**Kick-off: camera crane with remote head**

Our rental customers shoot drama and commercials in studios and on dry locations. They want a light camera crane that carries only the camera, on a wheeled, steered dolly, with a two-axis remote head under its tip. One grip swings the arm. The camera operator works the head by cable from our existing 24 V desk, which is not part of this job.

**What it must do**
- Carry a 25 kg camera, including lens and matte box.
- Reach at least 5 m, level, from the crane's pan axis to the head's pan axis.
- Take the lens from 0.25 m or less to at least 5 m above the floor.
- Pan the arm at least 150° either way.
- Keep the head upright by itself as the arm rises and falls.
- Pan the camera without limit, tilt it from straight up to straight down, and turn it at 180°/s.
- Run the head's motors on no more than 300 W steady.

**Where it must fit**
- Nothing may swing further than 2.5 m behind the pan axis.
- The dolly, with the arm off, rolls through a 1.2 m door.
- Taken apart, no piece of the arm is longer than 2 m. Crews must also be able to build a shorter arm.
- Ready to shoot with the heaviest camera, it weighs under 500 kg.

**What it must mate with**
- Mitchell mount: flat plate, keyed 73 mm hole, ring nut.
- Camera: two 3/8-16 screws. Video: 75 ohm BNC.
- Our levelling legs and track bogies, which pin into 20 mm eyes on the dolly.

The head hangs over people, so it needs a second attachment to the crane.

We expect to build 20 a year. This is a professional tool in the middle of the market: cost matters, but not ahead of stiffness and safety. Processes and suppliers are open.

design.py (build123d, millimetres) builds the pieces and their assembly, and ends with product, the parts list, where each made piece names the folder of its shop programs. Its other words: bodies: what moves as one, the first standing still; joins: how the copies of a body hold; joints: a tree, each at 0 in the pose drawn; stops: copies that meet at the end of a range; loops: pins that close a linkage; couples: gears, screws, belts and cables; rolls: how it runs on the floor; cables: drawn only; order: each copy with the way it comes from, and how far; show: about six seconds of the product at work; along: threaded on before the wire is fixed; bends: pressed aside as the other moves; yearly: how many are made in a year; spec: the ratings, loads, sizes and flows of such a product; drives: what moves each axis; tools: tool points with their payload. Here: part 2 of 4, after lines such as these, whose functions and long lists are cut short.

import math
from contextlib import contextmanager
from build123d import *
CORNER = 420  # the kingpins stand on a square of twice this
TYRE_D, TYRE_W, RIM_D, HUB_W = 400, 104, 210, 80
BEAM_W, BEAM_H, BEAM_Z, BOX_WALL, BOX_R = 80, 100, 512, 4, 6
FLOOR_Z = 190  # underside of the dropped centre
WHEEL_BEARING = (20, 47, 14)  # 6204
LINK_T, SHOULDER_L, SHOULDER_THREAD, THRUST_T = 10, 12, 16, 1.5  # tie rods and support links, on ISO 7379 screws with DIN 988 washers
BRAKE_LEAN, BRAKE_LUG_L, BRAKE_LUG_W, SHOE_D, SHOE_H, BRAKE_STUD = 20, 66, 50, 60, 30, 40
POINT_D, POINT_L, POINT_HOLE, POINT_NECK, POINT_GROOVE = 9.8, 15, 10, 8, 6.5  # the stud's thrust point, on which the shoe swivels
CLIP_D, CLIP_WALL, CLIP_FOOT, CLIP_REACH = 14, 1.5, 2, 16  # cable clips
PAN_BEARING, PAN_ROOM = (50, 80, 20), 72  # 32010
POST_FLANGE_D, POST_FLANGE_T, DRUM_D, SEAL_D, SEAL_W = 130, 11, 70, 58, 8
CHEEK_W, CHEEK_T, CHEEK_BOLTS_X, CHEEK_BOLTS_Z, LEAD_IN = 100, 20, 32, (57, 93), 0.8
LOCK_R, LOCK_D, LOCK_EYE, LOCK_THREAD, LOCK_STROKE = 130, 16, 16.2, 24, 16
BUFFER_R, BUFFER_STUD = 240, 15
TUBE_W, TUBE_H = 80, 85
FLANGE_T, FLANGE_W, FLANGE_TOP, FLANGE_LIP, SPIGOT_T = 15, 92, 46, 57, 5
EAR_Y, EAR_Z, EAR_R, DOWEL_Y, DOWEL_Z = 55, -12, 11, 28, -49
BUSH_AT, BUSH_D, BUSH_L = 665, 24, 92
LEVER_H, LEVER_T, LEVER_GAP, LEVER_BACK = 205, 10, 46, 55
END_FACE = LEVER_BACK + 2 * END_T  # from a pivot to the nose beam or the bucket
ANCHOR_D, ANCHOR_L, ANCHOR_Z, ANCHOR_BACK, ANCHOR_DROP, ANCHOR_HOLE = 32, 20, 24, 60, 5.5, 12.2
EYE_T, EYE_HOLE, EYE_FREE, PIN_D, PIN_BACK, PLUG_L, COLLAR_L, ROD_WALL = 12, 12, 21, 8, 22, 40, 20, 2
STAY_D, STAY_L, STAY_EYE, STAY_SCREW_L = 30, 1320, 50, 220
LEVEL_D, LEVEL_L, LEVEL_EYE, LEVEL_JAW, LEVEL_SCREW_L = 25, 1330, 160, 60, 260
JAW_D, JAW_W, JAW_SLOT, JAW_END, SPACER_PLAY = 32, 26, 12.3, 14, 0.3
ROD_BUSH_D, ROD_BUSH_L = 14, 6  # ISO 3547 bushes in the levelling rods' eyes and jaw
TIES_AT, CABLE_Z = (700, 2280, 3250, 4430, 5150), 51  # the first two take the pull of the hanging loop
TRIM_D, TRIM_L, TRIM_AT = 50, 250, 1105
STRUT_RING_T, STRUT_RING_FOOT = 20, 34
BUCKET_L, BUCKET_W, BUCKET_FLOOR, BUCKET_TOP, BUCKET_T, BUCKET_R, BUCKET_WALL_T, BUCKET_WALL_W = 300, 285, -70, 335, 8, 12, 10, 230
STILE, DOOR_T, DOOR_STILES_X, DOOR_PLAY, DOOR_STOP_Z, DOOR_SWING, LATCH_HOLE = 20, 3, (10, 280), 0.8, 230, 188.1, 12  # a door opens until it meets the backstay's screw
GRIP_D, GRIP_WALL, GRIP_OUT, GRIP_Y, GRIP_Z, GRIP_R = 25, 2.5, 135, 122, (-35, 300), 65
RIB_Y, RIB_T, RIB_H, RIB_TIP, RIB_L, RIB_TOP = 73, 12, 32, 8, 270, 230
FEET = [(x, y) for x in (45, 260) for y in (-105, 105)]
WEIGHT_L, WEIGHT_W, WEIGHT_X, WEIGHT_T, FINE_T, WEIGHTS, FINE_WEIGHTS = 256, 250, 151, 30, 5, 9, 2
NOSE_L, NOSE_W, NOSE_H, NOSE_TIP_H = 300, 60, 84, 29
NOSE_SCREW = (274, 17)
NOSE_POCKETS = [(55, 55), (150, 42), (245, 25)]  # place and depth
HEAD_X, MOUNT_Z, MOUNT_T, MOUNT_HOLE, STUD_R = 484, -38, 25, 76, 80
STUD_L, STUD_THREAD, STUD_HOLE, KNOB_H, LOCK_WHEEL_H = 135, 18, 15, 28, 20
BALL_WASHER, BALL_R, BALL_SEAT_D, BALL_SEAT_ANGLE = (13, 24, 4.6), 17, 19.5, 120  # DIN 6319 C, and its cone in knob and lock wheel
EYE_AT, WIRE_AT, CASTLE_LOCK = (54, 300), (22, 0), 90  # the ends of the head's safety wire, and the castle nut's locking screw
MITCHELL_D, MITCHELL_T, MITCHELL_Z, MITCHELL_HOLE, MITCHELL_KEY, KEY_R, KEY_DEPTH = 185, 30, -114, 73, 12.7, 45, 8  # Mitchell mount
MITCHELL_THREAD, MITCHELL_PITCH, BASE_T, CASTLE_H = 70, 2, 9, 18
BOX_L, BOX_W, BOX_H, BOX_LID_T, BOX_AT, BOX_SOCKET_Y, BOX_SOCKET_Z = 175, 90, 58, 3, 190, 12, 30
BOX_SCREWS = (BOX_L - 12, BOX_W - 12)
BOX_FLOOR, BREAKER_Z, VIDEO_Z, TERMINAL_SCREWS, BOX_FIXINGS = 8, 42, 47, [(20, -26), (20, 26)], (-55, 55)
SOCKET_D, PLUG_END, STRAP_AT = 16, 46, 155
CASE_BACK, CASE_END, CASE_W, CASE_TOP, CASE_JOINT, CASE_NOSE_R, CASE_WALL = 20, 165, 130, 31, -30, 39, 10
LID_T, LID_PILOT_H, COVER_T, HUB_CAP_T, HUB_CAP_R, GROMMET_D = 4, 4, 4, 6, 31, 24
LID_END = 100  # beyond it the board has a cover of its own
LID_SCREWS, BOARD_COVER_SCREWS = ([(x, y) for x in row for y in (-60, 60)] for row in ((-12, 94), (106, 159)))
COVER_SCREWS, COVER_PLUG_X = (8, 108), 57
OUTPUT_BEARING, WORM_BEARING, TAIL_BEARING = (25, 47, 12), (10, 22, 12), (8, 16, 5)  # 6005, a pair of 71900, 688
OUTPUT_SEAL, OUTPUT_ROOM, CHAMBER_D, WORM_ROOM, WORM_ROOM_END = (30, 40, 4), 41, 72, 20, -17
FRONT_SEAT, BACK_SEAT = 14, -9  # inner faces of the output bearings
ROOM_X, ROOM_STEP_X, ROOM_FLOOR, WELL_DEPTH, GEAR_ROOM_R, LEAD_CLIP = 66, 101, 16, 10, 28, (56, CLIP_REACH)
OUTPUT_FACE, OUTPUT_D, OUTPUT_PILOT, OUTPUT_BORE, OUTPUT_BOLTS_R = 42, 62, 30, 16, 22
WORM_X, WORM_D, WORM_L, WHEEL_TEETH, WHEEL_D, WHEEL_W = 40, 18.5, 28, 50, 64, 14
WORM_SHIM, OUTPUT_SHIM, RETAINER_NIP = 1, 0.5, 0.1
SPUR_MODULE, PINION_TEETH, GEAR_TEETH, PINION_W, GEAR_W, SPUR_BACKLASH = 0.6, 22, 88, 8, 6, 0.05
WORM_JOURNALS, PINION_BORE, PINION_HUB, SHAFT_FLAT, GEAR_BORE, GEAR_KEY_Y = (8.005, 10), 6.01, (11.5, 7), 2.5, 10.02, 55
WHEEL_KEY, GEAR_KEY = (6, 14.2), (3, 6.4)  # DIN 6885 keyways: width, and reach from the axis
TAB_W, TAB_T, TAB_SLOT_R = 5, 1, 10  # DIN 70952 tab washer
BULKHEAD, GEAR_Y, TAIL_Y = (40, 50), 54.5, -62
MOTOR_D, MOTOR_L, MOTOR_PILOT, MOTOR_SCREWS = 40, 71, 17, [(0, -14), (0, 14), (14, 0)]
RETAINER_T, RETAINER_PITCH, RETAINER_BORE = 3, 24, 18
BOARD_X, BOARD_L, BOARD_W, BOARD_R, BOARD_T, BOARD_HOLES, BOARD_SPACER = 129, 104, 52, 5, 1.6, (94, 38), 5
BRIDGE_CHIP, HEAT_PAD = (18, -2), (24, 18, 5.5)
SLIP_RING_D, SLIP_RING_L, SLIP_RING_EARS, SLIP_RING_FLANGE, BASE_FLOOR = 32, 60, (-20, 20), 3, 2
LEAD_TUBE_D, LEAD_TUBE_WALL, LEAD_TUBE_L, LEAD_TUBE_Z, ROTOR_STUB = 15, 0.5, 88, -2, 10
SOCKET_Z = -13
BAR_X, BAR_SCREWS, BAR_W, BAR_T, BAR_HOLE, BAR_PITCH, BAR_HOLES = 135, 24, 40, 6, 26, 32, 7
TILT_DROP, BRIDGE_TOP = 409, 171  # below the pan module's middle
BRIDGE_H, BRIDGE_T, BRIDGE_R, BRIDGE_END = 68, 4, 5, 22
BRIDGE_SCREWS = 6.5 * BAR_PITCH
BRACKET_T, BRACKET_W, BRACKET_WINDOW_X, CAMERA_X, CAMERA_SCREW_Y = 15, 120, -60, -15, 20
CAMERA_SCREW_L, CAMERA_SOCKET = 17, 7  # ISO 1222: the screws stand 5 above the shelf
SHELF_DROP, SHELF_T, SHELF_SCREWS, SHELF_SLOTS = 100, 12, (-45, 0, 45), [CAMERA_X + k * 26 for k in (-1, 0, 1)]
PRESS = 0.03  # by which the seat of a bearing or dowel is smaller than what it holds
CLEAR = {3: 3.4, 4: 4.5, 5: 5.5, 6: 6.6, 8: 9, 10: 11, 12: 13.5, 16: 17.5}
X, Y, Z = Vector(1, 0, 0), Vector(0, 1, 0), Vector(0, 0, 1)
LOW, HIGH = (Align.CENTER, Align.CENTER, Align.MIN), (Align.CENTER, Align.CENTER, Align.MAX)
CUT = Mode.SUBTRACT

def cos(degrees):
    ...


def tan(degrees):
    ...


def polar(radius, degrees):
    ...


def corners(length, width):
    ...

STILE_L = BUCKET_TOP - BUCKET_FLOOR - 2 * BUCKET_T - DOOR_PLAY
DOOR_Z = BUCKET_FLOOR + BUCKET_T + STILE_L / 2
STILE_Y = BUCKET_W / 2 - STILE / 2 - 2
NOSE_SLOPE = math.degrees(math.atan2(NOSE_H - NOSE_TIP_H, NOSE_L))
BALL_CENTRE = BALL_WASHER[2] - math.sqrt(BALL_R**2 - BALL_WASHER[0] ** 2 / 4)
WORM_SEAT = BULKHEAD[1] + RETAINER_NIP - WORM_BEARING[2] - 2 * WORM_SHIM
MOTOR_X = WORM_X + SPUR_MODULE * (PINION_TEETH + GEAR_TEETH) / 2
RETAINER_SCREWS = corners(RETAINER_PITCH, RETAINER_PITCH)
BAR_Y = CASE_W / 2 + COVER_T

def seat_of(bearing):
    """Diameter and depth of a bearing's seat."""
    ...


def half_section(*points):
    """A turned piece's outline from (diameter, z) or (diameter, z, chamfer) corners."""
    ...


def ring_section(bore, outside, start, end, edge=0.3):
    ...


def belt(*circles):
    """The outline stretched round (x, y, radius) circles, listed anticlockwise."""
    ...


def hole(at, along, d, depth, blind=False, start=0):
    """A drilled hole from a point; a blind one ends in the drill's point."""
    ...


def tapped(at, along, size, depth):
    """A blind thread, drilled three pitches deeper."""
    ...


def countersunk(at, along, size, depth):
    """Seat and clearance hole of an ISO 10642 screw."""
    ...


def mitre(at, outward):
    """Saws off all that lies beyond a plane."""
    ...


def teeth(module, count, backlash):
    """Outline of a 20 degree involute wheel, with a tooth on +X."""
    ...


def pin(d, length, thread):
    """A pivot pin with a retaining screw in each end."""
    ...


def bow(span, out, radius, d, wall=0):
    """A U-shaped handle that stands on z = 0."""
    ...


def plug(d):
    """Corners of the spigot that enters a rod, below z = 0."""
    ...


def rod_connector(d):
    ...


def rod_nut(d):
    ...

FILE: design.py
def rod_eye(d, reach, bore):
    """The eye's pin lies along Y."""
    with BuildPart() as part:
        revolve(half_section(*plug(d), (d, reach + d / 2, d / 4), (0, reach + d / 2)), Axis.Z)
        with Locations(*[(0, side * (EYE_T / 2 + 10), reach - EYE_FREE) for side in (-1, 1)]):
            Box(40, 20, 40, align=LOW, mode=CUT)
        hole((0, -d / 2, reach), Y, bore, d)
        hole((-d / 2, 0, -PIN_BACK), X, PIN_D, d)
    return part.part


def make_stay_connector():
    return rod_connector(STAY_D)


def make_level_connector():
    return rod_connector(LEVEL_D)


def make_stay_nut():
    return rod_nut(STAY_D)


def make_level_nut():
    return rod_nut(LEVEL_D)


def make_stay_eye():
    return rod_eye(STAY_D, STAY_EYE, ANCHOR_HOLE)


def make_level_eye():
    return rod_eye(LEVEL_D, LEVEL_EYE, ROD_BUSH_D)


def make_level_jaw():
    end = LEVEL_JAW + JAW_END
    with BuildPart() as part:
        revolve(half_section(*plug(LEVEL_D), (LEVEL_D, 20), (JAW_D, 28), (JAW_D, end, 3), (0, end)), Axis.Z)
        with Locations((0, 0, LEVEL_JAW - EYE_FREE)):
            Box(40, JAW_SLOT, 40, align=LOW, mode=CUT)
            with Locations((0, -JAW_W / 2 - 5), (0, JAW_W / 2 + 5)):
                Box(40, 10, 40, align=LOW, mode=CUT)
        hole((0, -JAW_D / 2, LEVEL_JAW), Y, ROD_BUSH_D, JAW_D)
        hole((-LEVEL_D / 2, 0, -PIN_BACK), X, PIN_D, LEVEL_D)
    return part.part


def make_strut_ring():
    with BuildPart() as part:
        with BuildSketch():
            add(belt((0, 0, 22), (STRUT_RING_FOOT, -12, 0), (STRUT_RING_FOOT, 12, 0)))
            Circle(STAY_D / 2 + 0.1, mode=CUT)
        extrude(amount=STRUT_RING_T / 2, both=True)
        hole((STRUT_RING_FOOT, 0, 0), -X, 12, STRUT_RING_FOOT - 10)
    return part.part


def make_trim_weight():
    with BuildPart() as part:
        revolve(half_section((LEVEL_D + 1, -TRIM_L / 2, 0.5), (TRIM_D, -TRIM_L / 2, 6), (TRIM_D, TRIM_L / 2, 6), (LEVEL_D + 1, TRIM_L / 2, 0.5)), Axis.Z)
        hole((TRIM_D / 2, 0, 0), -X, 8, TRIM_D / 2)
    return part.part


def make_support_link():
    with BuildPart() as part:
        with BuildSketch():
            with Locations((0, LEVER_H / 2)):
                Rectangle(26, LEVER_H)
            with Locations((0, 0), (0, LEVER_H)):
                Circle(19)
            fillet(vertices().filter_by(lambda v: abs(abs(v.X) - 13) < 0.01), 10)
        extrude(amount=LINK_T / 2, both=True)
        hole((0, 0, LINK_T / 2), -Z, CLEAR[6], LINK_T)
        hole((0, LEVER_H, LINK_T / 2), -Z, EYE_HOLE, LINK_T)
    return part.part


def make_support_shaft():
    return pin(EYE_HOLE - 0.06, BUSH_L + 0.2, 6)


def make_rod_saddle():
    with BuildPart() as part:
        with BuildSketch():
            RectangleRounded(24, BUSH_L, 2)
            Circle(22)
            fillet(vertices().filter_by(lambda v: abs(abs(v.X) - 12) < 0.01 and abs(v.Y) < 30), 6.5)
            Circle(LEVEL_D / 2 + 0.05, mode=CUT)
        extrude(amount=12, both=True)
        for side in (-1, 1):
            tapped((0, side * BUSH_L / 2, 0), -Y * side, 10, SHOULDER_THREAD + 3)
        hole((22, 0, 0), -X, 8, 14)
    return part.part


# ---------------------------------------------------------------- bucket


def make_bucket_shell():
    """Floor, back and top, folded from one blank; it opens toward x = 0."""
    middle, height = (BUCKET_TOP + BUCKET_FLOOR) / 2, BUCKET_TOP - BUCKET_FLOOR
    with BuildPart() as part:
        with BuildSketch(Plane.XZ):
            with Locations((0, middle)):
                RectangleRounded(2 * BUCKET_L, height, BUCKET_R + BUCKET_T)
                RectangleRounded(2 * (BUCKET_L - BUCKET_T), height - 2 * BUCKET_T, BUCKET_R, mode=CUT)
        extrude(amount=BUCKET_W / 2, both=True)
        mitre((0, 0, 0), -X)
        for side in (-1, 1):
            hole((DOOR_STILES_X[0], side * STILE_Y, BUCKET_TOP), -Z, 8.2, height)
            hole((BUCKET_L, side * STILE_Y, DOOR_Z), -X, 8, BUCKET_T)
            hole((BUCKET_L, side * (STILE_Y - STILE / 2 - 4), DOOR_STOP_Z), -X, 8 - PRESS, BUCKET_T)
            for z in GRIP_Z:
                hole((BUCKET_L, side * GRIP_Y, z), -X, 6, BUCKET_T)  # weld vent
        for x, y in FEET:
            hole((x, y, BUCKET_FLOOR), Z, 8, BUCKET_T)
    return part.part


def make_bucket_wall():
    with BuildPart() as part:
        with BuildSketch():
            with Locations((0, (BUCKET_TOP + BUCKET_FLOOR) / 2)):
                Rectangle(BUCKET_WALL_W, BUCKET_TOP - BUCKET_FLOOR - 2 * BUCKET_T)
            with Locations((-EAR_Y, EAR_Z), (EAR_Y, EAR_Z)):
                Circle(9, mode=CUT)  # for the draw screws
        extrude(amount=-BUCKET_WALL_T)
    return part.part


def make_bucket_rib():
    """Runs down the wall and under the floor, so that the weights don't bend the seam between them."""
    under = BUCKET_FLOOR - RIB_H
    with BuildPart() as part:
        with BuildSketch():
            Polygon((0, BUCKET_FLOOR), (0, RIB_TOP), (-RIB_TIP, RIB_TOP), (-RIB_H, FLANGE_TOP), (-RIB_H, under), (RIB_H, under), (RIB_L, BUCKET_FLOOR - RIB_TIP), (RIB_L, BUCKET_FLOOR), align=None)
            fillet(vertices().group_by(Axis.Y)[0].sort_by(Axis.X)[0], 20)
        extrude(amount=RIB_T / 2, both=True)
    return part.part


def make_door_panel():
    with BuildPart() as part:
        with BuildSketch():
            Rectangle(DOOR_STILES_X[1] - DOOR_STILES_X[0] - STILE, STILE_L - 2 * BUCKET_R)
        extrude(amount=DOOR_T / 2, both=True)
    return part.part


def make_hinge_stile():
    with BuildPart() as part:
        Box(STILE, STILE, STILE_L)
        for side in (-1, 1):
            hole(Z * side * STILE_L / 2, -Z * side, 8 - PRESS, 20, blind=True)
    return part.part


def make_latch_stile():
    with BuildPart() as part:
        Box(STILE, STILE, STILE_L - 2 * BUCKET_R)
        hole(X * STILE / 2, -X, LATCH_HOLE, 12, blind=True)  # takes the knob's stud, also when the full bucket sags
    return part.part


def make_bucket_handle():
    return bow(GRIP_Z[1] - GRIP_Z[0], GRIP_OUT, GRIP_R, GRIP_D, GRIP_WALL)


def weight(thickness):
    with BuildPart() as part:
        with BuildSketch():
            RectangleRounded(WEIGHT_L, WEIGHT_W, 30)
            with Locations((0, 48 - WEIGHT_W / 2)):
                SlotOverall(100, 38, mode=CUT)
        extrude(amount=thickness)
    return part.part


def make_counterweight():
    return weight(WEIGHT_T)


def make_fine_weight():
    return weight(FINE_T)


# ---------------------------------------------------------------- nose


def make_nose_beam():
    with BuildPart() as part:
        with BuildSketch(Plane.XZ):
            Polygon((0, 0), (NOSE_L, 0), (NOSE_L, NOSE_TIP_H), (0, NOSE_H), align=None)
        extrude(amount=NOSE_W / 2, both=True)
        for x, depth in NOSE_POCKETS:
            with BuildSketch():
                with Locations((x, 0)):
                    RectangleRounded(89, NOSE_W - 12, 10)
            extrude(amount=depth, mode=CUT)
        hole((NOSE_SCREW[0], -NOSE_W / 2, NOSE_SCREW[1]), Y, 8, 8)  # for a cable clip or a strap
    return part.part


def make_mount_plate():
    tail = END_FACE + NOSE_L - HEAD_X
    studs = [polar(STUD_R, turn) for turn in (240, 0, 120)]
    with BuildPart() as part:
        with BuildSketch():
            add(belt((tail, -NOSE_W / 2, 0), *[(*stud, 30) for stud in studs], (tail, NOSE_W / 2, 0)))
            Circle(MOUNT_HOLE / 2, mode=CUT)
        extrude(amount=MOUNT_T)
        for stud in studs:
            hole((*stud, MOUNT_T), -Z, STUD_HOLE, MOUNT_T)
        tapped((*polar(*EYE_AT), MOUNT_T), -Z, 8, 16)
    return part.part


def ball_seat():
    """Corners of the cone that rocks on a ball washer."""
    return (12, (BALL_SEAT_D - 12) / 2 / tan(BALL_SEAT_ANGLE / 2)), (BALL_SEAT_D, 0)


def make_levelling_knob():
    with BuildPart() as part:
        revolve(half_section(*ball_seat(), (44, 0, 1), (44, KNOB_H, 1.5), (12, KNOB_H)), Axis.Z)
    return part.part


def make_lock_wheel():
    with BuildPart() as part:
        revolve(half_section(*ball_seat(), (34, 0, 0.5), (34, 9), (48, 9, 1), (48, LOCK_WHEEL_H, 1), (12, LOCK_WHEEL_H)), Axis.Z)
    return part.part


def make_mitchell_plate():
    with BuildPart() as part:
        revolve(ring_section(MITCHELL_HOLE, MITCHELL_D, 0, MITCHELL_T, 1), Axis.Z)
        with BuildSketch():
            Rectangle(MITCHELL_D, MITCHELL_KEY + 0.1, align=(Align.MAX, Align.CENTER))
        extrude(amount=KEY_DEPTH, mode=CUT)
        for turn in (0, 120, 240):
            tapped((*polar(STUD_R, turn), MITCHELL_T), -Z, 12, 20)
            tapped((*polar(MITCHELL_D / 2, turn + 95), MITCHELL_T / 2), -Vector(*polar(1, turn + 95)), 10, 16)  # for accessories
    return part.part


def make_mitchell_base():
    boss, neck, top = MITCHELL_HOLE - 0.3, MITCHELL_T - 2, MITCHELL_T + CASTLE_H + 2
    with BuildPart() as part:
        revolve(half_section((OUTPUT_PILOT, -BASE_T, 0.5), (110, -BASE_T, 1), (110, 0, 0.5), (boss, 0), (boss, neck, 0.5), (MITCHELL_THREAD - 3, neck), (MITCHELL_THREAD - 3, neck + 4),
                             (MITCHELL_THREAD, neck + 4), (MITCHELL_THREAD, top, 1.5), (57, top, 1), (57, BASE_FLOOR), (OUTPUT_PILOT, BASE_FLOOR, 1)), Axis.Z)
        hole((-KEY_R, 0, 0), -Z, MITCHELL_KEY - PRESS, BASE_T)
        for k in range(4):
            hole((*polar(OUTPUT_BOLTS_R, 45 + 90 * k), BASE_FLOOR), -Z, CLEAR[6], BASE_T + BASE_FLOOR)
        for y in SLIP_RING_EARS:
            hole((0, y, BASE_FLOOR), -Z, 3, BASE_T + BASE_FLOOR)
        hole((*WIRE_AT, BASE_FLOOR), -Z, 6, BASE_T + BASE_FLOOR)
    return part.part


def make_castle_nut():
    with BuildPart() as part:
        revolve(half_section((MITCHELL_THREAD, 0), (100, 0, 1), (100, CASTLE_H, 1), (MITCHELL_THREAD, CASTLE_H)), Axis.Z)
        for k in range(6):
            hole((*polar(50, 60 * k), CASTLE_H / 2), -Vector(*polar(1, 60 * k)), 8, 8, blind=True)  # for the hook spanner
        hole((*polar(50, CASTLE_LOCK), CASTLE_H / 2), -Vector(*polar(1, CASTLE_LOCK)), 6, 17)
    return part.part


def make_junction_box():
    with BuildPart() as part:
        with BuildSketch():
            RectangleRounded(BOX_L, BOX_W, 5)
        extrude(amount=BOX_H)
        with BuildSketch(Plane.XY.offset(BOX_FLOOR)):
            RectangleRounded(BOX_L - 8, BOX_W - 8, 20)
        extrude(amount=BOX_H, mode=CUT)
        for x, y in corners(*BOX_SCREWS):
            tapped((x, y, BOX_H), -Z, 3, 8)
        for end, y in corners(2, 2 * BOX_SOCKET_Y):
            hole((end * BOX_L / 2, y, BOX_SOCKET_Z), -X * end, SOCKET_D, 5)
        for end in (-1, 1):
            hole((end * BOX_L / 2, 0, VIDEO_Z), -X * end, 12, 5)
        hole((0, -BOX_W / 2, BREAKER_Z), Y, 10, 5)
        for x, y in TERMINAL_SCREWS + [(x, 0) for x in BOX_FIXINGS]:
            hole((x, y, BOX_FLOOR), -Z, 4, BOX_FLOOR)
    return part.part


def make_junction_lid():
    with BuildPart() as part:
        with BuildSketch():
            RectangleRounded(BOX_L, BOX_W, 5)
            with Locations(*corners(*BOX_SCREWS)):
                Circle(CLEAR[3] / 2, mode=CUT)
        extrude(amount=BOX_LID_T)
    return part.part


# ---------------------------------------------------------------- remote head


def case_outline():
    with BuildSketch(mode=Mode.PRIVATE) as sketch:
        with Locations(((CASE_END - CASE_BACK) / 2, 0)):
            RectangleRounded(CASE_END + CASE_BACK, CASE_W, 1)
        Circle(CASE_NOSE_R)
        fillet(vertices().filter_by(lambda v: abs(v.X + CASE_BACK) < 0.01 and abs(v.Y) < CASE_NOSE_R), 8.5)
    return sketch.sketch


def make_drive_case():
    """Worm and wheel run in a closed grease chamber, walled off from the spur gears and from the motor and its board"""
    inside, side_y, end = CASE_W / 2 - CASE_WALL, CASE_W / 2, CASE_END - 8
    seat, width = seat_of(OUTPUT_BEARING)
    chamber, seal = CHAMBER_D, OUTPUT_SEAL[1]
    with BuildPart() as part:
        extrude(Pos(0, 0, CASE_JOINT) * case_outline(), CASE_TOP - CASE_JOINT)
        with BuildSketch(Plane.XY.offset(CASE_JOINT)) as room:  # for motor and board
            Polygon((ROOM_X, -inside), (end, -inside), (end, inside), (ROOM_STEP_X, inside), (ROOM_STEP_X, BULKHEAD[0]), (ROOM_X, BULKHEAD[0]), align=None)
            fillet(room.vertices(), 6.5)
        extrude(amount=ROOM_FLOOR - CASE_JOINT, mode=CUT)
        with BuildSketch(Plane.XY.offset(ROOM_FLOOR)) as well:  # leaves the seats of the board and its heat pad
            Polygon((ROOM_X, -inside), (ROOM_STEP_X, -inside), (ROOM_STEP_X, -40), (end, -40), (end, 2), (112, 2), (112, BULKHEAD[0]), (ROOM_X, BULKHEAD[0]), align=None)
            fillet(well.vertices(), 6.5)
        extrude(amount=WELL_DEPTH, mode=CUT)
        revolve(half_section((0, CASE_JOINT), (chamber + 1, CASE_JOINT), (chamber, CASE_JOINT + 0.5), (chamber, FRONT_SEAT), (seat + 1, FRONT_SEAT), (seat, FRONT_SEAT + 0.5),
                             (seat, FRONT_SEAT + width), (seal, FRONT_SEAT + width), (seal, CASE_TOP - 0.5), (seal + 1, CASE_TOP), (0, CASE_TOP)), Axis.Z, mode=CUT)
        extrude(Plane.XZ.offset(-side_y) * belt((WORM_X, 0, GEAR_ROOM_R), (MOTOR_X, 0, MOTOR_D / 2)), side_y - BULKHEAD[1], dir=-Y, mode=CUT)  # for the spur gears
        hole((WORM_X, BULKHEAD[1], 0), -Y, WORM_BEARING[1], BULKHEAD[1] - WORM_SEAT)
        hole((WORM_X, BULKHEAD[1], 0), -Y, WORM_ROOM, BULKHEAD[1] - WORM_ROOM_END)
        hole((WORM_X, -side_y, 0), Y, TAIL_BEARING[1], side_y)
        hole((MOTOR_X, -side_y, 0), Y, MOTOR_D + 1, side_y + BULKHEAD[0])
        hole((MOTOR_X, BULKHEAD[1], 0), -Y, MOTOR_PILOT, BULKHEAD[1] - BULKHEAD[0])
        for x, z in MOTOR_SCREWS:
            hole((MOTOR_X + x, BULKHEAD[1], z), -Y, CLEAR[3], BULKHEAD[1] - BULKHEAD[0])
        for x, z in RETAINER_SCREWS:
            tapped((WORM_X + x, BULKHEAD[1], z), -Y, 3, 8)
        for side in (-1, 1):
            for x in COVER_SCREWS:
                if x < WORM_X:
                    tapped((x, side * side_y, 0), -Y * side, 4, 10)
                else:
                    hole((x, side * side_y, 0), -Y * side, 4, CASE_WALL)
            for x, z in corners(BAR_SCREWS, BAR_SCREWS):
                hole((BAR_X + x, side * side_y, z), -Y * side, 5, CASE_WALL)
        hole((CASE_END, 0, SOCKET_Z), -X, SOCKET_D, CASE_END - end)
        for x, y in LID_SCREWS + BOARD_COVER_SCREWS + [LEAD_CLIP]:
            tapped((x, y, CASE_JOINT), Z, 4, 10)
        for y, x in corners(*BOARD_HOLES):
            tapped((BOARD_X + x, y, ROOM_FLOOR), Z, 3, 9)
    return part.part


def make_drive_lid():
    """Closes the grease chamber; it is bedded on flange sealant."""
    seat, width = seat_of(OUTPUT_BEARING)
    outside, shoulder = CASE_JOINT - LID_T, BACK_SEAT - width - OUTPUT_SHIM
    with BuildPart() as part:
        extrude(Pos(0, 0, outside) * case_outline(), LID_T)
        mitre((LID_END, 0, 0), X)
        with Locations((0, 0, CASE_JOINT)):
            Cylinder(CHAMBER_D / 2 - 0.05, LID_PILOT_H, align=LOW)  # pilot in the case
            Cylinder(28.5, BACK_SEAT - CASE_JOINT, align=LOW)
        revolve(half_section((0, outside), (OUTPUT_ROOM, outside), (OUTPUT_ROOM, shoulder), (seat, shoulder), (seat, BACK_SEAT - 0.5), (seat + 1, BACK_SEAT), (0, BACK_SEAT)), Axis.Z, mode=CUT)
        for x, y in LID_SCREWS:
            countersunk((x, y, outside), Z, 4, LID_T)
        hole((*LEAD_CLIP, outside), Z, CLEAR[4], LID_T)
        for turn in (60, 180, 300):
            hole((*polar(HUB_CAP_R, turn), outside), Z, 4, LID_T + LID_PILOT_H)
    return part.part


def make_board_cover():
    with BuildPart() as part:
        with BuildSketch():
            with Locations((CASE_END, 0)):
                RectangleRounded(CASE_END - LID_END - 0.4, CASE_W, 1, align=(Align.MAX, Align.CENTER))
        extrude(amount=LID_T)
        for x, y in BOARD_COVER_SCREWS:
            countersunk((x, y, LID_T), -Z, 4, LID_T)
    return part.part


def make_hub_cap():
    """Covers the shaft's nut and leads the cables out."""
    with BuildPart() as part:
        revolve(half_section((GROMMET_D, 0, 0.3), (2 * CASE_NOSE_R, 0, 0.3), (2 * CASE_NOSE_R, HUB_CAP_T, 1.5), (GROMMET_D, HUB_CAP_T, 0.5)), Axis.Z)
        for turn in (60, 180, 300):
            countersunk((*polar(HUB_CAP_R, turn), HUB_CAP_T), -Z, 4, HUB_CAP_T)
    return part.part


def make_side_cover():
    with BuildPart() as part:
        with BuildSketch():
            with Locations(((CASE_END - CASE_BACK) / 2, 0)):
                RectangleRounded(CASE_END + CASE_BACK, 2 * CASE_TOP, 3)
            with Locations(*[(BAR_X + x, y) for x, y in corners(BAR_SCREWS, BAR_SCREWS)]):
                Circle(CLEAR[5] / 2, mode=CUT)
        extrude(amount=COVER_T)
        for x in COVER_SCREWS:
            countersunk((x, 0, COVER_T), -Z, 4, COVER_T)
        hole((COVER_PLUG_X, 0, COVER_T), -Z, 5, COVER_T)  # over the spur gears it takes the grease gun
    return part.part


def make_output_shaft():
    """Hollow, for the cables."""
    d, back, front = OUTPUT_BEARING[0] - 0.01, BACK_SEAT - OUTPUT_BEARING[2], FRONT_SEAT + OUTPUT_BEARING[2]
    pilot = OUTPUT_PILOT - 0.05
    with BuildPart() as part:
        revolve(half_section((OUTPUT_BORE, back - 9, 1), (24, back - 9, 1), (24, back - 0.5), (22, back - 0.5), (22, back + 2), (d, back + 2, 0.5), (d, front), (OUTPUT_SEAL[0], front, 0.5), (OUTPUT_SEAL[0], CASE_TOP + 1),
                             (OUTPUT_D, CASE_TOP + 1, 0.5), (OUTPUT_D, OUTPUT_FACE, 0.5), (pilot, OUTPUT_FACE), (pilot, OUTPUT_FACE + 4, 0.8), (OUTPUT_BORE, OUTPUT_FACE + 4, 1)), Axis.Z)
        with BuildSketch(Plane.YZ.offset(10)):
            with Locations((0, (FRONT_SEAT + BACK_SEAT) / 2)):
                SlotOverall(20, 6, rotation=90)  # DIN 6885 keyway, low form
        extrude(amount=5, mode=CUT)
        with BuildSketch(Plane.YZ.offset(TAB_SLOT_R)):
            with Locations((0, back - 6)):
                SlotCenterToCenter(12, TAB_W, rotation=90)  # for the tab washer
        extrude(amount=5, mode=CUT)
        for k in range(4):
            hole((*polar(OUTPUT_BOLTS_R, 45 + 90 * k), OUTPUT_FACE), -Z, 6, OUTPUT_FACE - CASE_TOP - 1)
    return part.part


def make_lead_tube():
    """Turns the slip ring's rotor with the head, and keeps the leads off the shaft's bore."""
    with BuildPart() as part:
        with BuildSketch():
            Circle(LEAD_TUBE_D / 2)
            Circle(LEAD_TUBE_D / 2 - LEAD_TUBE_WALL, mode=CUT)
        extrude(amount=-LEAD_TUBE_L)
    return part.part


def make_spur_gear():
    hub = WORM_SEAT + WORM_SHIM + WORM_BEARING[2] - GEAR_Y
    with BuildPart() as part:
        extrude(teeth(SPUR_MODULE, GEAR_TEETH, SPUR_BACKLASH), GEAR_W)
        Cylinder(7.5, -hub, align=HIGH)
        revolve(half_section((0, hub), (GEAR_BORE + 0.6, hub), (GEAR_BORE, hub + 0.3), (GEAR_BORE, GEAR_W - 0.3), (GEAR_BORE + 0.6, GEAR_W), (0, GEAR_W)), Axis.Z, mode=CUT)
        Box(GEAR_KEY[1], GEAR_KEY[0], 2 * GEAR_W, align=(Align.MIN, Align.CENTER, Align.CENTER), mode=CUT)
    return part.part


def make_pinion():
    hub_d, hub = PINION_HUB
    with BuildPart() as part:
        extrude(teeth(SPUR_MODULE, PINION_TEETH, SPUR_BACKLASH), PINION_W)
        Cylinder(hub_d / 2, hub, align=HIGH)
        revolve(half_section((0, -hub), (PINION_BORE + 0.6, -hub), (PINION_BORE, 0.3 - hub), (PINION_BORE, PINION_W), (0, PINION_W)), Axis.Z, mode=CUT)
        hole((hub_d / 2, 0, -hub / 2), -X, 3, hub_d / 2)
    return part.part


def make_bearing_retainer():
    with BuildPart() as part:
        with BuildSketch():
            RectangleRounded(RETAINER_PITCH + 10, RETAINER_PITCH + 10, 5)
            Circle(RETAINER_BORE / 2, mode=CUT)
        extrude(amount=RETAINER_T)
        for x, y in RETAINER_SCREWS:
            countersunk((x, y, RETAINER_T), -Z, 3, RETAINER_T)
    return part.part


def make_servo_board():
    with BuildPart() as part:
        with BuildSketch():
            RectangleRounded(BOARD_L, BOARD_W, BOARD_R)
            with Locations(*corners(*BOARD_HOLES)):
                Circle(1.6, mode=CUT)
        extrude(amount=BOARD_T)
    return part.part


def make_frame_bar():
    """Hangs from the pan module at its origin; the tilt module slides in its slots."""
    low = BAR_X - TILT_DROP
    with BuildPart() as part:
        with BuildSketch():
            with Locations((0, (CASE_TOP + low - 40) / 2)):
                RectangleRounded(BAR_W, CASE_TOP - low + 40, 5)
            with Locations(*[(0, -k * BAR_PITCH) for k in range(1, BAR_HOLES + 1)]):
                Circle(BAR_HOLE / 2, mode=CUT)
            with Locations(*corners(BAR_SCREWS, BAR_SCREWS)):
                Circle(CLEAR[5] / 2, mode=CUT)
            with Locations((-BAR_SCREWS / 2, -BRIDGE_SCREWS), (BAR_SCREWS / 2, -BRIDGE_SCREWS)):
                Circle(CLEAR[4] / 2, mode=CUT)
            with Locations((-BAR_SCREWS / 2, low - 4), (BAR_SCREWS / 2, low - 4)):
                SlotCenterToCenter(BAR_SCREWS + 24, CLEAR[5], rotation=90, mode=CUT)
        extrude(amount=BAR_T)
    return part.part


def make_frame_bridge():
    """Braces the bars and guards the tilt module's plug."""
    with BuildPart() as part:
        with BuildSketch():
            with Locations((CASE_TOP, 0)):
                RectangleRounded(4 * CASE_TOP, 2 * BAR_Y, BRIDGE_R + BRIDGE_T)
                RectangleRounded(4 * CASE_TOP - 2 * BRIDGE_T, 2 * (BAR_Y - BRIDGE_T), BRIDGE_R, mode=CUT)
        extrude(amount=-BRIDGE_H)
        mitre((BRIDGE_END, 0, 0), X)
        for x, side in corners(BAR_SCREWS, 2):
            hole((x, side * BAR_Y, BRIDGE_TOP - BRIDGE_SCREWS), -Y * side, 4, BRIDGE_T)
    return part.part


def make_camera_arm():
    with BuildPart() as part:
        with BuildSketch():
            add(belt((0, 0, 40), (20 - SHELF_DROP, BRACKET_W / 2, 0), (-SHELF_DROP, BRACKET_W / 2, 0), (-SHELF_DROP, -BRACKET_W / 2, 0), (20 - SHELF_DROP, -BRACKET_W / 2, 0)))
            with Locations((BRACKET_WINDOW_X, 0)):
                SlotOverall(70, 26, rotation=90, mode=CUT)
        extrude(amount=BRACKET_T)
        hole((0, 0, BRACKET_T), -Z, OUTPUT_PILOT, BRACKET_T)
        for k in range(4):
            hole((*polar(OUTPUT_BOLTS_R, 45 + 90 * k), BRACKET_T), -Z, CLEAR[6], BRACKET_T)
        for y in SHELF_SCREWS:
            tapped((-SHELF_DROP, y, BRACKET_T / 2), X, 6, 15)
    return part.part


def make_camera_shelf():
    edge = BAR_X - OUTPUT_FACE
    with BuildPart() as part:
        with BuildSketch():
            with Locations(((edge + CAMERA_X - 50) / 2, 0)):
                RectangleRounded(edge - CAMERA_X + 50, BRACKET_W + 10, 5)
            with Locations(*[(x, 0) for x in SHELF_SLOTS]):
                SlotOverall(100, 10, rotation=90, mode=CUT)  # for 3/8-16 camera screws
        extrude(amount=-SHELF_T)
        for y in SHELF_SCREWS:
            hole((edge - BRACKET_T / 2, y, 0), -Z, CLEAR[6], SHELF_T)
    return part.part


# ---------------------------------------------------------------- bought parts

CAP_HEAD = {3: 5.5, 4: 7, 5: 8.5, 6: 10, 8: 13, 10: 16, 12: 18}


def turned(*points):
    with BuildPart() as part:
        revolve(half_section(*points), Axis.Z)
    return part.part


def socket_screw(d, length, head, top, key, depth):
    with BuildPart() as part:
        revolve(half_section((0, -length), (d, -length, min(0.12 * d, 0.6)), *head, (0, top)), Axis.Z)
        with BuildSketch(Plane.XY.offset(top)):
            RegularPolygon(key / 2, 6, major_radius=False)
        extrude(amount=-depth, mode=CUT)
    return part.part


def cap_screw(d, length):
    return socket_screw(d, length, [(d, 0), (CAP_HEAD[d], 0), (CAP_HEAD[d], d, 0.09 * d)], d, 0.8 * d, 0.55 * d)


def flat_screw(d, length):
    return socket_screw(d, length, [(d, -0.62 * d), (2.24 * d, 0)], 0, 0.62 * d, 0.44 * d)


def button_screw(d, length):
    return socket_screw(d, length, [(d, 0), (1.8 * d, 0), (1.8 * d, 0.1 * d), (1.55 * d, 0.3 * d), (0.85 * d, 0.55 * d)], 0.55 * d, 0.62 * d, 0.33 * d)


def shoulder_screw():
    return socket_screw(10, SHOULDER_L + SHOULDER_THREAD, [(10, -SHOULDER_L), (EYE_HOLE - 0.04, -SHOULDER_L), (EYE_HOLE - 0.04, 0), (18, 0), (18, 9, 1)], 9, 6, 5)


def hexagon_nut(d, flats, height, collar=0):
    with BuildPart() as part:
        with BuildSketch():
            RegularPolygon(flats / 2, 6, major_radius=False)
        extrude(amount=height)
        revolve(half_section((0, 0), (flats, 0), (1.16 * flats, 0.062 * flats), (1.16 * flats, height - 0.062 * flats), (flats, height), (0, height)), Axis.Z, mode=Mode.INTERSECT)
        if collar:
            revolve(half_section((0, height), (0.94 * flats, height), (0.8 * flats, height + collar), (0, height + collar)), Axis.Z)
        if d:
            Cylinder(d / 2, 4 * height, mode=CUT)
    return part.part


def hexagon_bolt(d, length):
    with BuildPart() as part:
        add(hexagon_nut(0, 1.5 * d, 10))
        revolve(half_section((0, -length), (d, -length, 0.6), (d, 0), (0, 0)), Axis.Z)
    return part.part


def dowel(d, length):
    return turned((0, 0), (d, 0, 0.1 * d), (d, length, 0.1 * d), (0, length))


def spring_pin(length):
    """As fitted; it is sold 0.5 larger than its hole."""
    return turned((5, 0), (PIN_D + 0.04, 0, 0.8), (PIN_D + 0.04, length, 0.8), (5, length))


def rod_bush():
    """It is sold 0.04 larger than its seat."""
    d = ROD_BUSH_D + 0.04
    return turned((EYE_HOLE, 0, 0.2), (d, 0, 0.4), (d, ROD_BUSH_L, 0.4), (EYE_HOLE, ROD_BUSH_L, 0.2))

def shim(bore, outside, thickness):
    return turned((bore + 0.1, 0), (outside, 0), (outside, thickness), (bore + 0.1, thickness))


def set_screw(d, length):
    return socket_screw(d, length, [(d, 0)], 0, d / 2, 0.4 * d)


def inner_ring(bore, outside, width, share=0.32):
    d = bore + share * (outside - bore)
    return turned((bore, 0, 0.3), (d, 0), (d, width), (bore, width, 0.3))


def outer_ring(bore, outside, width, share=0.32):
    d = bore + share * (outside - bore) + 0.5
    return turned((d, 0), (outside, 0, 0.3), (outside, width, 0.3), (d, width))


def taper_cone():
    bore, _, width = PAN_BEARING
    return turned((bore, 0, 0.5), (60, 0), (60, 1.5), (75, 3), (75, 4.5), (68.5, width - 1), (60, width - 1), (60, width), (bore, width, 0.5))


def taper_cup():
    _, outside, width = PAN_BEARING
    return turned((75.1, 4.5), (outside, 4.5, 0.3), (outside, width, 0.5), (68.6, width), (68.6, width - 1))


def lip_seal():
    return turned((SEAL_D, 0), (PAN_BEARING[1], 0, 0.3), (PAN_BEARING[1], SEAL_W, 0.3), (74, SEAL_W), (74, 2.5), (63, 2.5), (63, 6), (SEAL_D, 6))


def shaft_seal():
    bore, outside, width = OUTPUT_SEAL
    return turned((bore, 1), (bore + 2, 1), (bore + 2, width - 1.2), (outside - 3, width - 1.2), (outside - 3, 0), (outside, 0, 0.3), (outside, width), (bore, width))


def tyre():
    half, bead = TYRE_W / 2, 36
    with BuildPart() as part:
        with BuildSketch(Plane.XZ):
            with BuildLine():
                Line((RIM_D / 2, bead), (RIM_D / 2, -bead))
                for side in (-1, 1):
                    ThreePointArc((RIM_D / 2, side * bead), (150, side * half), (TYRE_D / 2 - 12, side * 38))
                    ThreePointArc((TYRE_D / 2 - 12, side * 38), (TYRE_D / 2 - 3.2, side * 23), (TYRE_D / 2, side * 6))
                Line((TYRE_D / 2, -6), (TYRE_D / 2, 6))
            make_face()
            with Locations(*[(TYRE_D / 2 - abs(z) / 6, z) for z in (-27, -10, 10, 27)]):
                Rectangle(9, 4, mode=CUT)  # ribbed tread
        revolve(axis=Axis.Z)
    return part.part


def rim():
    seat, width, half = WHEEL_BEARING[1] - 0.01, WHEEL_BEARING[2], HUB_W / 2
    side = [(40, half - width), (seat, half - width), (seat, half), (58, half, 1), (58, 16), (120, 8), (170, 8), (RIM_D - 14, 40), (RIM_D + 8, 40, 1), (RIM_D, 35)]
    with BuildPart() as part:
        revolve(half_section(*side, *[(p[0], -p[1], *p[2:]) for p in side[::-1]]), Axis.Z)
        with PolarLocations(50, 5):
            Cylinder(6, 34)  # the bolts that join its halves
    return part.part


def star_knob(d, thread, stud):
    with BuildPart() as part:
        revolve(half_section((0, -stud), (thread, -stud, 0.6), (thread, 0), (0.5 * d, 0), (0.5 * d, 0.16 * d), (d, 0.22 * d, 1), (d, 0.46 * d, 0.06 * d), (0, 0.46 * d)), Axis.Z)
        with PolarLocations(0.56 * d, 6):
            Cylinder(0.16 * d, d, align=LOW, mode=CUT)
    return part.part


def brake_knob():
    """Its point is turned to order, as thick as the thread's core."""
    start, tip = POINT_L - BRAKE_STUD, -BRAKE_STUD - POINT_HOLE / 2 / tan(59)
    near, far = start - POINT_GROOVE + 3.2, start - POINT_GROOVE - 3.2
    with BuildPart() as part:
        add(star_knob(50, 12, -start - 0.5))
        revolve(half_section((0, tip), (POINT_D, tip + POINT_D / 2 / tan(59)), (POINT_D, far), (POINT_NECK, far), (POINT_NECK, near), (POINT_D, near), (POINT_D, 0), (0, 0)), Axis.Z)
    return part.part


def buffer(d, height, _):
    return turned((0, -BUFFER_STUD), (10, -BUFFER_STUD, 0.6), (10, 0), (d, 0), (d, height, 2), (0, height))


def plunger_body():
    with BuildPart() as part:
        add(Pos(0, 0, CHEEK_T) * hexagon_nut(0, 27, 8))
        revolve(half_section((0, 0), (LOCK_THREAD, 0, 1), (LOCK_THREAD, CHEEK_T), (22, CHEEK_T), (22, 38, 1), (0, 38)), Axis.Z)
        hole((0, 0, 0), Z, LOCK_D + 0.05, 34)
        hole((0, 0, 0), Z, 8.1, 38)
    return part.part


def plunger_pin():
    """Pulled out and turned into its rest."""
    knob = 38 + LOCK_STROKE
    return turned((0, 0), (LOCK_D, 0, 1), (LOCK_D, 34), (8, 34), (8, knob), (22, knob), (22, knob + 7), (33, knob + 9), (33, knob + 18, 2), (0, knob + 18))


def ball_washer():
    bore, outside, height = BALL_WASHER
    on_ball = lambda d: (d / 2, BALL_CENTRE + math.sqrt(BALL_R**2 - d**2 / 4))
    with BuildPart() as part:
        with BuildSketch(Plane.XZ):
            with BuildLine():
                Polyline((bore / 2, height), (bore / 2, 0), (outside / 2, 0), on_ball(outside))
                ThreePointArc(on_ball(outside), on_ball(BALL_R), (bore / 2, height))
            make_face()
        revolve(axis=Axis.Z)
    return part.part


def eye_bolt():
    with BuildPart() as part:
        revolve(half_section((0, -13), (8, -13, 0.6), (8, 0), (20, 0), (20, 6, 2), (0, 6)), Axis.Z)
        with Locations((0, 0, 18)):
            Torus(14, 4, rotation=(90, 0, 0))
    return part.part


def cable_clip():
    """The leads run along X; its screw is the origin."""
    radius = CLIP_D / 2 + CLIP_WALL
    with BuildPart() as part:
        with BuildSketch(Plane.YZ):
            with Locations((-6, 0)):
                Rectangle(CLIP_REACH + 6, CLIP_FOOT, align=Align.MIN)
            with Locations((CLIP_REACH, radius)):
                Circle(radius)
                Circle(CLIP_D / 2, mode=CUT)
        extrude(amount=6, both=True)
        hole((0, 0, 0), Z, CLEAR[4], CLIP_FOOT)
    return part.part


def clamp_lever():
    with BuildPart() as part:
        revolve(half_section((0, -35), (8, -35, 0.6), (8, 0), (14, 0), (14, 8), (18, 8), (18, 28, 3), (0, 28)), Axis.Z)
        extrude(Plane.XZ * belt((4, 19, 5), (70, 38, 4)), 5, both=True)
    return part.part


def locking_pin(grip):
    return turned((0, -grip - 9), (6, -grip - 9, 0.6), (6, 0.1 - grip), (PIN_D - 0.1, 0.1 - grip, 0.2), (PIN_D - 0.1, 0), (11, 0), (11, 11), (20, 13), (20, 18, 1.5), (0, 18))


def ball_lock_pin():
    return turned((0, -32), (PIN_D - 0.05, -32, 1), (PIN_D - 0.05, 0), (11, 0), (11, 11), (20, 13), (20, 18, 1.5), (0, 18))


def turnbuckle(length, stud, body_d, body, shank, bore, jaw=False):
    """From the pin through its eye or jaw, along Y, to the face that its stud screws into; with its lock nuts.

    Its sleeve sets the length by 25 each way; it is drawn as one piece
    """
    start, end = body
    with BuildPart() as part:
        revolve(half_section((0, -11), (shank[0], -11, 3), (shank[0], shank[1], 3), (12, shank[1]), (12, start - 6), (19, start - 6), (19, start), (body_d, start, 0.4), (body_d, end, 0.4), (19, end), (19, end + 6),
                             (12, end + 6), (12, length - 6), (19, length - 6), (19, length), (12, length), (12, length + stud, 0.8), (0, length + stud)), Axis.Z)
        with Locations(*([(0, 0, 19)] if jaw else [(0, side * (EYE_T + 0.15), 26) for side in (-1, 1)])):
            Box(40, EYE_T + 0.3, 40, align=HIGH, mode=CUT)
        hole((0, -20, 0), Y, bore, 40)
    return part.part


def panel_socket():
    return turned((0, -12), (SOCKET_D, -12, 0.6), (SOCKET_D, 0), (20, 0), (20, 3, 0.5), (14, 3), (14, 11, 0.6), (0, 11))


def cable_plug():
    return turned((0, 11), (14, 11), (14, 3), (19, 3, 0.5), (19, 18, 0.5), (16, 18), (16, 34), (10, PLUG_END), (0, PLUG_END))


def video_socket():
    return turned((0, -18), (10, -18), (10, -8), (12, -8, 0.5), (12, 0), (16, 0), (16, 3, 0.5), (9.6, 3), (9.6, 11), (0, 11))


def video_plug():
    return turned((0, 11), (9.6, 11), (9.6, 3), (14.5, 3, 0.5), (14.5, 16, 0.5), (10, 16), (7, PLUG_END), (0, PLUG_END))


def terminal_block():
    with BuildPart() as part:
        Box(22, 64, 12, align=LOW)
        with Locations((0, 0, 12)):
            Box(22, 42, 8, align=LOW)
        for _, y in TERMINAL_SCREWS:
            hole((0, y, 0), Z, CLEAR[4], 12)
    return part.part


def band(thickness, *circles):
    with BuildSketch(mode=Mode.PRIVATE) as sketch:
        add(belt(*[(x, y, r + thickness) for x, y, r in circles]))
        add(belt(*circles), mode=CUT)
    return sketch.sketch


def cable_tie():
    tube = [(x, y, BOX_R + 0.02) for x, y in corners(TUBE_W - 2 * BOX_R, TUBE_H - 2 * BOX_R)]
    with BuildPart() as part:
        extrude(band(1.5, tube[0], tube[2], tube[3], (10, CABLE_Z, 4.5), (-10, CABLE_Z, 4.5), tube[1]), 6, both=True)
    return part.part


def box_strap():
    """Round the junction box and the nose beam, with its loose end rolled up on top."""
    top, side = BOX_H + BOX_LID_T, BOX_W / 2
    depth = lambda x: NOSE_H / cos(NOSE_SLOPE) - (STRAP_AT + x) * tan(NOSE_SLOPE)
    ring = lambda x, grow: Plane.YZ.offset(x) * belt(*[(y, z, 0.05 + grow) for y, z in ((-NOSE_W / 2, -depth(x)), (NOSE_W / 2, -depth(x)), (side, 0), (side, top), (-side, top), (-side, 0))])
    outside, inside = ([ring(x, grow) for x in (-13, 13)] for grow in (1.5, 0))
    with BuildPart() as part:
        loft(outside, ruled=True)
        loft(inside, ruled=True, mode=CUT)
        with BuildSketch(Plane.XZ):
            with Locations((8, top + 19)):
                SlotOverall(112, 36)
                SlotOverall(84, 8, mode=CUT)
        extrude(amount=13, both=True)
    return part.part


def servo_motor():
    with BuildPart() as part:
        revolve(half_section((0, -MOTOR_L), (MOTOR_D, -MOTOR_L, 0.5), (MOTOR_D, 0, 0.5), (MOTOR_PILOT - 0.03, 0), (MOTOR_PILOT - 0.03, 2, 0.3), (6.1, 2), (6.1, -8), (24.6, -8), (24.6, -60), (0, -60)), Axis.Z)
        for x, y in MOTOR_SCREWS:
            hole((x, y, 0), -Z, 3, 6)
    return part.part


def motor_rotor():
    end = GEAR_Y + GEAR_W + 1 - BULKHEAD[0]
    with BuildPart() as part:
        revolve(half_section((0, -59), (24, -59), (24, -9), (6, -9), (6, end, 0.4), (0, end)), Axis.Z)
        with Locations((SHAFT_FLAT + 1, 0, 4)):
            Box(2, 6, end, align=LOW, mode=CUT)
    return part.part


def duplex_worm():
    """Ground worm, with its ends finished to order."""
    half, tail, head, end = WORM_L / 2, TAIL_Y + TAIL_BEARING[2], WORM_SEAT + WORM_SHIM, GEAR_Y + GEAR_W - 0.5
    with BuildPart() as part:
        revolve(half_section((0, TAIL_Y), (WORM_JOURNALS[0], TAIL_Y, 0.5), (WORM_JOURNALS[0], tail), (10.4, tail), (10.4, -half - 10), (12, -half - 9), (12, -half), (WORM_D, -half, 2),
                             (WORM_D, half, 2), (12, half), (12, head, 0.3), (WORM_JOURNALS[1], head), (WORM_JOURNALS[1], end, 0.5), (0, end)), Axis.Z)
        with BuildSketch(Plane.YZ.offset(3.2)):
            with Locations((0, GEAR_KEY_Y)):
                SlotOverall(8, 3, rotation=90)  # DIN 6885 keyway
        extrude(amount=3, mode=CUT)
        tapped(Z * end, -Z, 4, 10)
    return part.part


def worm_wheel():
    """Its throat wraps the worm."""
    bore, half = OUTPUT_BEARING[0] + 0.02, WHEEL_W / 2
    with BuildPart() as part:
        revolve(half_section((bore, BACK_SEAT, 0.5), (32, BACK_SEAT), (32, BACK_SEAT + 1), (40, BACK_SEAT + 1), (40, -half), (WHEEL_D, -half), (WHEEL_D, half), (40, half),
                             (40, FRONT_SEAT - 1), (32, FRONT_SEAT - 1), (32, FRONT_SEAT), (bore, FRONT_SEAT, 0.5)), Axis.Z)
        Torus(WORM_X, WORM_D / 2 + 0.25, mode=CUT)
        Box(WHEEL_KEY[1], WHEEL_KEY[0], 2 * FRONT_SEAT, align=(Align.MIN, Align.CENTER, Align.CENTER), mode=CUT)
    return part.part


def slip_ring():
    with BuildPart() as part:
        revolve(half_section((16.2, -3), (OUTPUT_PILOT - 0.1, -3, 0.5), (OUTPUT_PILOT - 0.1, 0), (SLIP_RING_D, 0), (SLIP_RING_D, SLIP_RING_L, 1), (0, SLIP_RING_L),
                             (0, SLIP_RING_L - 5), (16.2, SLIP_RING_L - 5)), Axis.Z)
        with BuildSketch():
            SlotCenterToCenter(2 * SLIP_RING_EARS[1], 10, rotation=90)
            Circle(10, mode=CUT)
            with Locations(*[(0, y) for y in SLIP_RING_EARS]):
                Circle(CLEAR[3] / 2, mode=CUT)
        extrude(amount=SLIP_RING_FLANGE)
    return part.part


def slip_ring_rotor():
    stub, shoulder, top = LEAD_TUBE_D - 2 * LEAD_TUBE_WALL - 0.1, LEAD_TUBE_Z - BASE_FLOOR, SLIP_RING_L - 5.2
    return turned((0, shoulder - ROTOR_STUB), (stub, shoulder - ROTOR_STUB, 0.5), (stub, shoulder), (16, shoulder), (16, top), (0, top))


def heat_pad():
    with BuildPart() as part:
        Box(*HEAT_PAD, align=LOW)
    return part.part


def feather_key(width, height, length):
    with BuildPart() as part:
        with BuildSketch(Plane.YZ):
            SlotOverall(length - 0.02, width - 0.01, rotation=90)
        extrude(amount=height)
    return part.part


def shaft_nut():
    with BuildPart() as part:
        revolve(half_section((24, 0), (31, 0), (38, 1.5), (38, 7, 0.5), (24, 7)), Axis.Z)
        with PolarLocations(19, 4):
            Box(4.6, 5.5, 7, align=LOW, mode=CUT)
    return part.part


def tab_washer():
    """One tab lies in the shaft's slot, and one is bent into the nut's."""
    with BuildPart() as part:
        revolve(half_section((24.1, 0), (31, 0), (38, 1.5), (38, 1.5 + TAB_T), (31, TAB_T), (24.1, TAB_T)), Axis.Z)
        for x, length, z, height in ((TAB_SLOT_R + 0.2, 3, 0, TAB_T), (17.5, TAB_T, 1.5, 5)):
            with Locations((x, 0, z)):
                Box(length, TAB_W - 0.2, height, align=(Align.MIN, Align.CENTER, Align.MIN))
    return part.part


def grommet():
    bore = LEAD_TUBE_D - 0.4
    return turned((bore, 0, 0.5), (GROMMET_D + 0.1, 0, 0.5), (GROMMET_D + 0.1, HUB_CAP_T), (GROMMET_D + 5, HUB_CAP_T), (GROMMET_D + 5, HUB_CAP_T + 1.5, 0.5), (bore, HUB_CAP_T + 1.5, 1.2))


def camera_body():
    """Its lens looks along -Y; the origin is on the tilt axis."""
    with BuildPart() as part:
        with BuildSketch(Plane.YZ):
            Polygon((-62, -76), (110, -76), (120, -52), (190, -28), (184, 96), (-30, 92), (-62, 60), align=None)
        extrude(amount=68, both=True)
        chamfer(edges().filter_by(Axis.X, reverse=True), 8)
        with BuildSketch(Plane.YZ):  # carrying handle
            Polygon((-52, 86), (105, 86), (105, 112), (66, 156), (-62, 148), (-62, 112), align=None)
            Polygon((-15, 104), (50, 104), (40, 136), (-24, 133), align=None, mode=CUT)
            with Locations((80, 110), (-42, 122)):
                Circle(9, mode=CUT)
        extrude(amount=15, both=True)
        with Locations((0, 10, -SHELF_DROP)):  # bridge plate
            Box(90, 170, 26, align=LOW)
        with Locations((0, 130, -70)):
            Box(70, 110, 12)
        with Locations(Plane((-68, 55, 5), z_dir=-X)):  # side panel
            Box(80, 150, 5, align=LOW)
        with Locations(Plane((0, -62, 0), z_dir=-Y)):
            Cylinder(50, 8, align=LOW)
            Cylinder(27, 8, align=LOW, mode=CUT)
            Cylinder(34, 3, align=LOW, mode=CUT)  # PL mount: the lens's flange lies behind the locking ring
        with Locations(Plane((-30, 186, 55), z_dir=Y)):
            Cylinder(4.8, 18)  # video socket
        for side in (-1, 1):
            with Locations(Plane((side * 30, -70, -85), z_dir=-Y)):  # 15 mm rods, 60 apart
                Cylinder(7.5, 110, align=LOW)
            hole((0, side * CAMERA_SCREW_Y, -SHELF_DROP), Z, 9.525, CAMERA_SOCKET)
    return part.part


def lens():
    return turned((0, -8), (68, -8), (68, -5), (54, -5), (54, 0), (76, 0), (76, 18), (92, 20), (92, 44), (98, 44), (98, 54), (92, 54), (92, 72), (100, 72), (100, 84), (95, 84),
                  (95, 104), (90, 104), (90, 110), (95, 110), (95, 128), (72, 128), (66, 118), (0, 124))


def matte_box():
    """Its back is z = 0, and Y is up."""
    with BuildPart() as part:
        for z, size in ((36, (165, 150)), (62, (214, 176)), (96, (222, 182))):
            with BuildSketch(Plane.XY.offset(z)):
                with Locations((0, -8)):
                    Rectangle(*size)
        loft(ruled=True)
        with Locations((0, -4)):
            Box(158, 150, 36, align=LOW)  # filter stages
        with Locations((0, -85)):
            Box(90, 24, 16, align=LOW)
        for z, size in ((38, (130, 96)), (70, (180, 112)), (96, (206, 166))):
            with BuildSketch(Plane.XY.offset(z)):
                with Locations((0, -6)):
                    Rectangle(*size)
        loft(ruled=True, mode=CUT)
        revolve(half_section((0, 0), (95, 0), (95, 6), (90, 6), (90, 12), (95, 12), (95, 40), (0, 40)), Axis.Z, mode=CUT)  # its ring grips the lens
        with Locations((-30, -85), (30, -85)):
            Cylinder(7.5, 12, align=LOW, mode=CUT)
        with Locations((0, 84, 86)):
            Box(216, 3, 72, align=LOW)  # top flag
        with Locations(*[(x, -101, 88) for x in (-98, 98)]):
            Box(24, 8, 16)
    return part.part


# ---------------------------------------------------------------- where each copy goes, in the order of assembly

PLACES, BODIES, JOINS, STEPS = {}, {"dolly": []}, [], [[]]
JOINTS, STOPS, LOOPS, COUPLES, DRIVES, WHEELS, CABLES = [], [], [], [], [], [], []
ORIGIN, FLIP, ABOUT, UPRIGHT = Location(), Rot(180, 0, 0), Rot(0, 0, 180), Rot(90, 0, 0)


def on(at, z=Z, x=None):
    return Location(Plane(at, x_dir=x, z_dir=z))


def spot(frame, *point):
    return (frame * Pos(*point)).position


def way(frame, direction):
    return spot(frame, direction) - frame.position


def numbers(vector, digits=4):
    return [round(v, digits) + 0.0 for v in vector]


def copy_of(name, body, place):
    PLACES.setdefault(name, []).append(place)
    BODIES.setdefault(body, []).append(f"{name}-{len(PLACES[name])}")
    return BODIES[body][-1]


def step(copies, direction, travel, **how):
    STEPS[-1].append({"put": copies, "from": numbers(direction, 6), "travel": travel, **how})


def join(copy, kind, *others):
    JOINS.extend([copy, other, kind] for other in others)


def route(*moves):
    return {"path": [numbers(move) for move in moves]}


def fit(name, body, *places, come=Z, travel=60, how=None, **joins):
    """Fits copies that come from a direction of their own frame; the other words name their joins: weld=[...]."""
    copies = [copy_of(name, body, place) for place in places]
    step(copies, way(places[0], come), travel, **(how or {}))
    for kind, others in joins.items():
        for copy in copies:
            join(copy, kind, *([others] if isinstance(others, str) else others))
    return copies[0] if len(copies) == 1 else copies


def bearing(name, place, turning, seat, come=Z, travel=40, sliding=False):
    """Both rings go in together: the inner on the turning body, the outer pressed into its seat unless that is a sliding fit."""
    inner = copy_of(name + " inner", turning, place)
    outer = copy_of(name + " outer", next(body for body, copies in BODIES.items() if seat in copies), place)
    step([inner, outer], way(place, come), travel)
    if not sliding:
        join(outer, "press", seat)
    return inner


@contextmanager
def aside(name, direction, travel):
    STEPS.append([])
    yield
    steps = STEPS.pop()
    STEPS[-1].append({"group": name, "steps": steps})
    step(["@" + name], direction, travel)


def hinge(name, base, moves, frame, axis=Z, **more):
    JOINTS.append({"name": name, "type": "hinge", "on": base, "moves": moves, "at": numbers(frame.position), "axis": numbers(way(frame, axis), 6), **more})


def loop(first, second, at, axis):
    LOOPS.append({"between": [first, second], "at": numbers(at), "axis": numbers(axis)})


def locked(name, body, place, mate, **words):
    return fit(name, body, place, glue=mate, **words)


def retain(body, pin_copy, frame, width, washer="Pin washer", screw="Pin screw", thickness=5):
    for end in (frame, frame * FLIP):
        fit(washer, body, end * Pos(0, 0, width / 2), travel=20)
        locked(screw, body, end * Pos(0, 0, width / 2 + thickness), pin_copy, travel=40)


def lock(name, body, place, grip):
    fit(name, body, place)
    fit("Pin nut", body, place * Pos(0, 0, -grip) * FLIP, travel=15)


def plug_in(body, place, socket="Panel socket", plug="Cable plug"):
    fit(socket, body, place, travel=30)
    if plug:
        fit(plug, body, place, travel=20)
    return place


def box_sockets(box, end):
    """Power, control and video, in one end of a junction box."""
    return [box * on((end * BOX_L / 2, y, z), z=X * end) for y, z in ((-BOX_SOCKET_Y, BOX_SOCKET_Z), (BOX_SOCKET_Y, BOX_SOCKET_Z), (0, VIDEO_Z))]


def box_breaker(box):
    return box * on((0, -BOX_W / 2, BREAKER_Z), z=-Y)


def junction_box(name, body, box, inlets, outlets):
    """Breaker and terminals between two rows of (socket, plug) pairs; gives the box and its lid."""
    with aside(name, way(box, Z), 100):
        case = fit("Junction box", body, box)
        fit("Terminal block", body, box * Pos(TERMINAL_SCREWS[0][0], 0, BOX_FLOOR), travel=70)
        fit("Screw M4x18", body, *[box * Pos(x, y, BOX_FLOOR + 12) for x, y in TERMINAL_SCREWS])
        fit("Breaker", body, box_breaker(box))
        for place, pair in zip(box_sockets(box, -1) + box_sockets(box, 1), inlets + outlets):
            plug_in(body, place, *pair)
        lid = fit("Junction lid", body, box * Pos(0, 0, BOX_H))
        fit("Screw M3x10", body, *[box * Pos(x, y, BOX_H + BOX_LID_T) for x, y in corners(*BOX_SCREWS)])
    return case, lid


POWER, CONTROL, VIDEO = ("Panel socket", "Cable plug"), ("Control socket", "Control plug"), ("Video socket", "Video plug")

# The dolly's frame is one TIG weldment
QUARTERS = [Rot(0, 0, 90 * k) for k in range(4)]
CORNERS = [(end, side, turn * Pos(CORNER, k * CORNER, 0)) for end, turn in (("front", ORIGIN), ("rear", ABOUT)) for side, k in (("leading", -1), ("linked", 1))]
floor_beam = fit("Long floor beam", "dolly", on((0, BEAM_W / 2 - CORNER, FLOOR_Z + BEAM_W / 2), x=Y))
short_beams = [fit("Short floor beam", "dolly", turn * Pos(BEAM_W / 2, 0, FLOOR_Z + BEAM_W / 2), weld=floor_beam) for turn in QUARTERS[::2]]
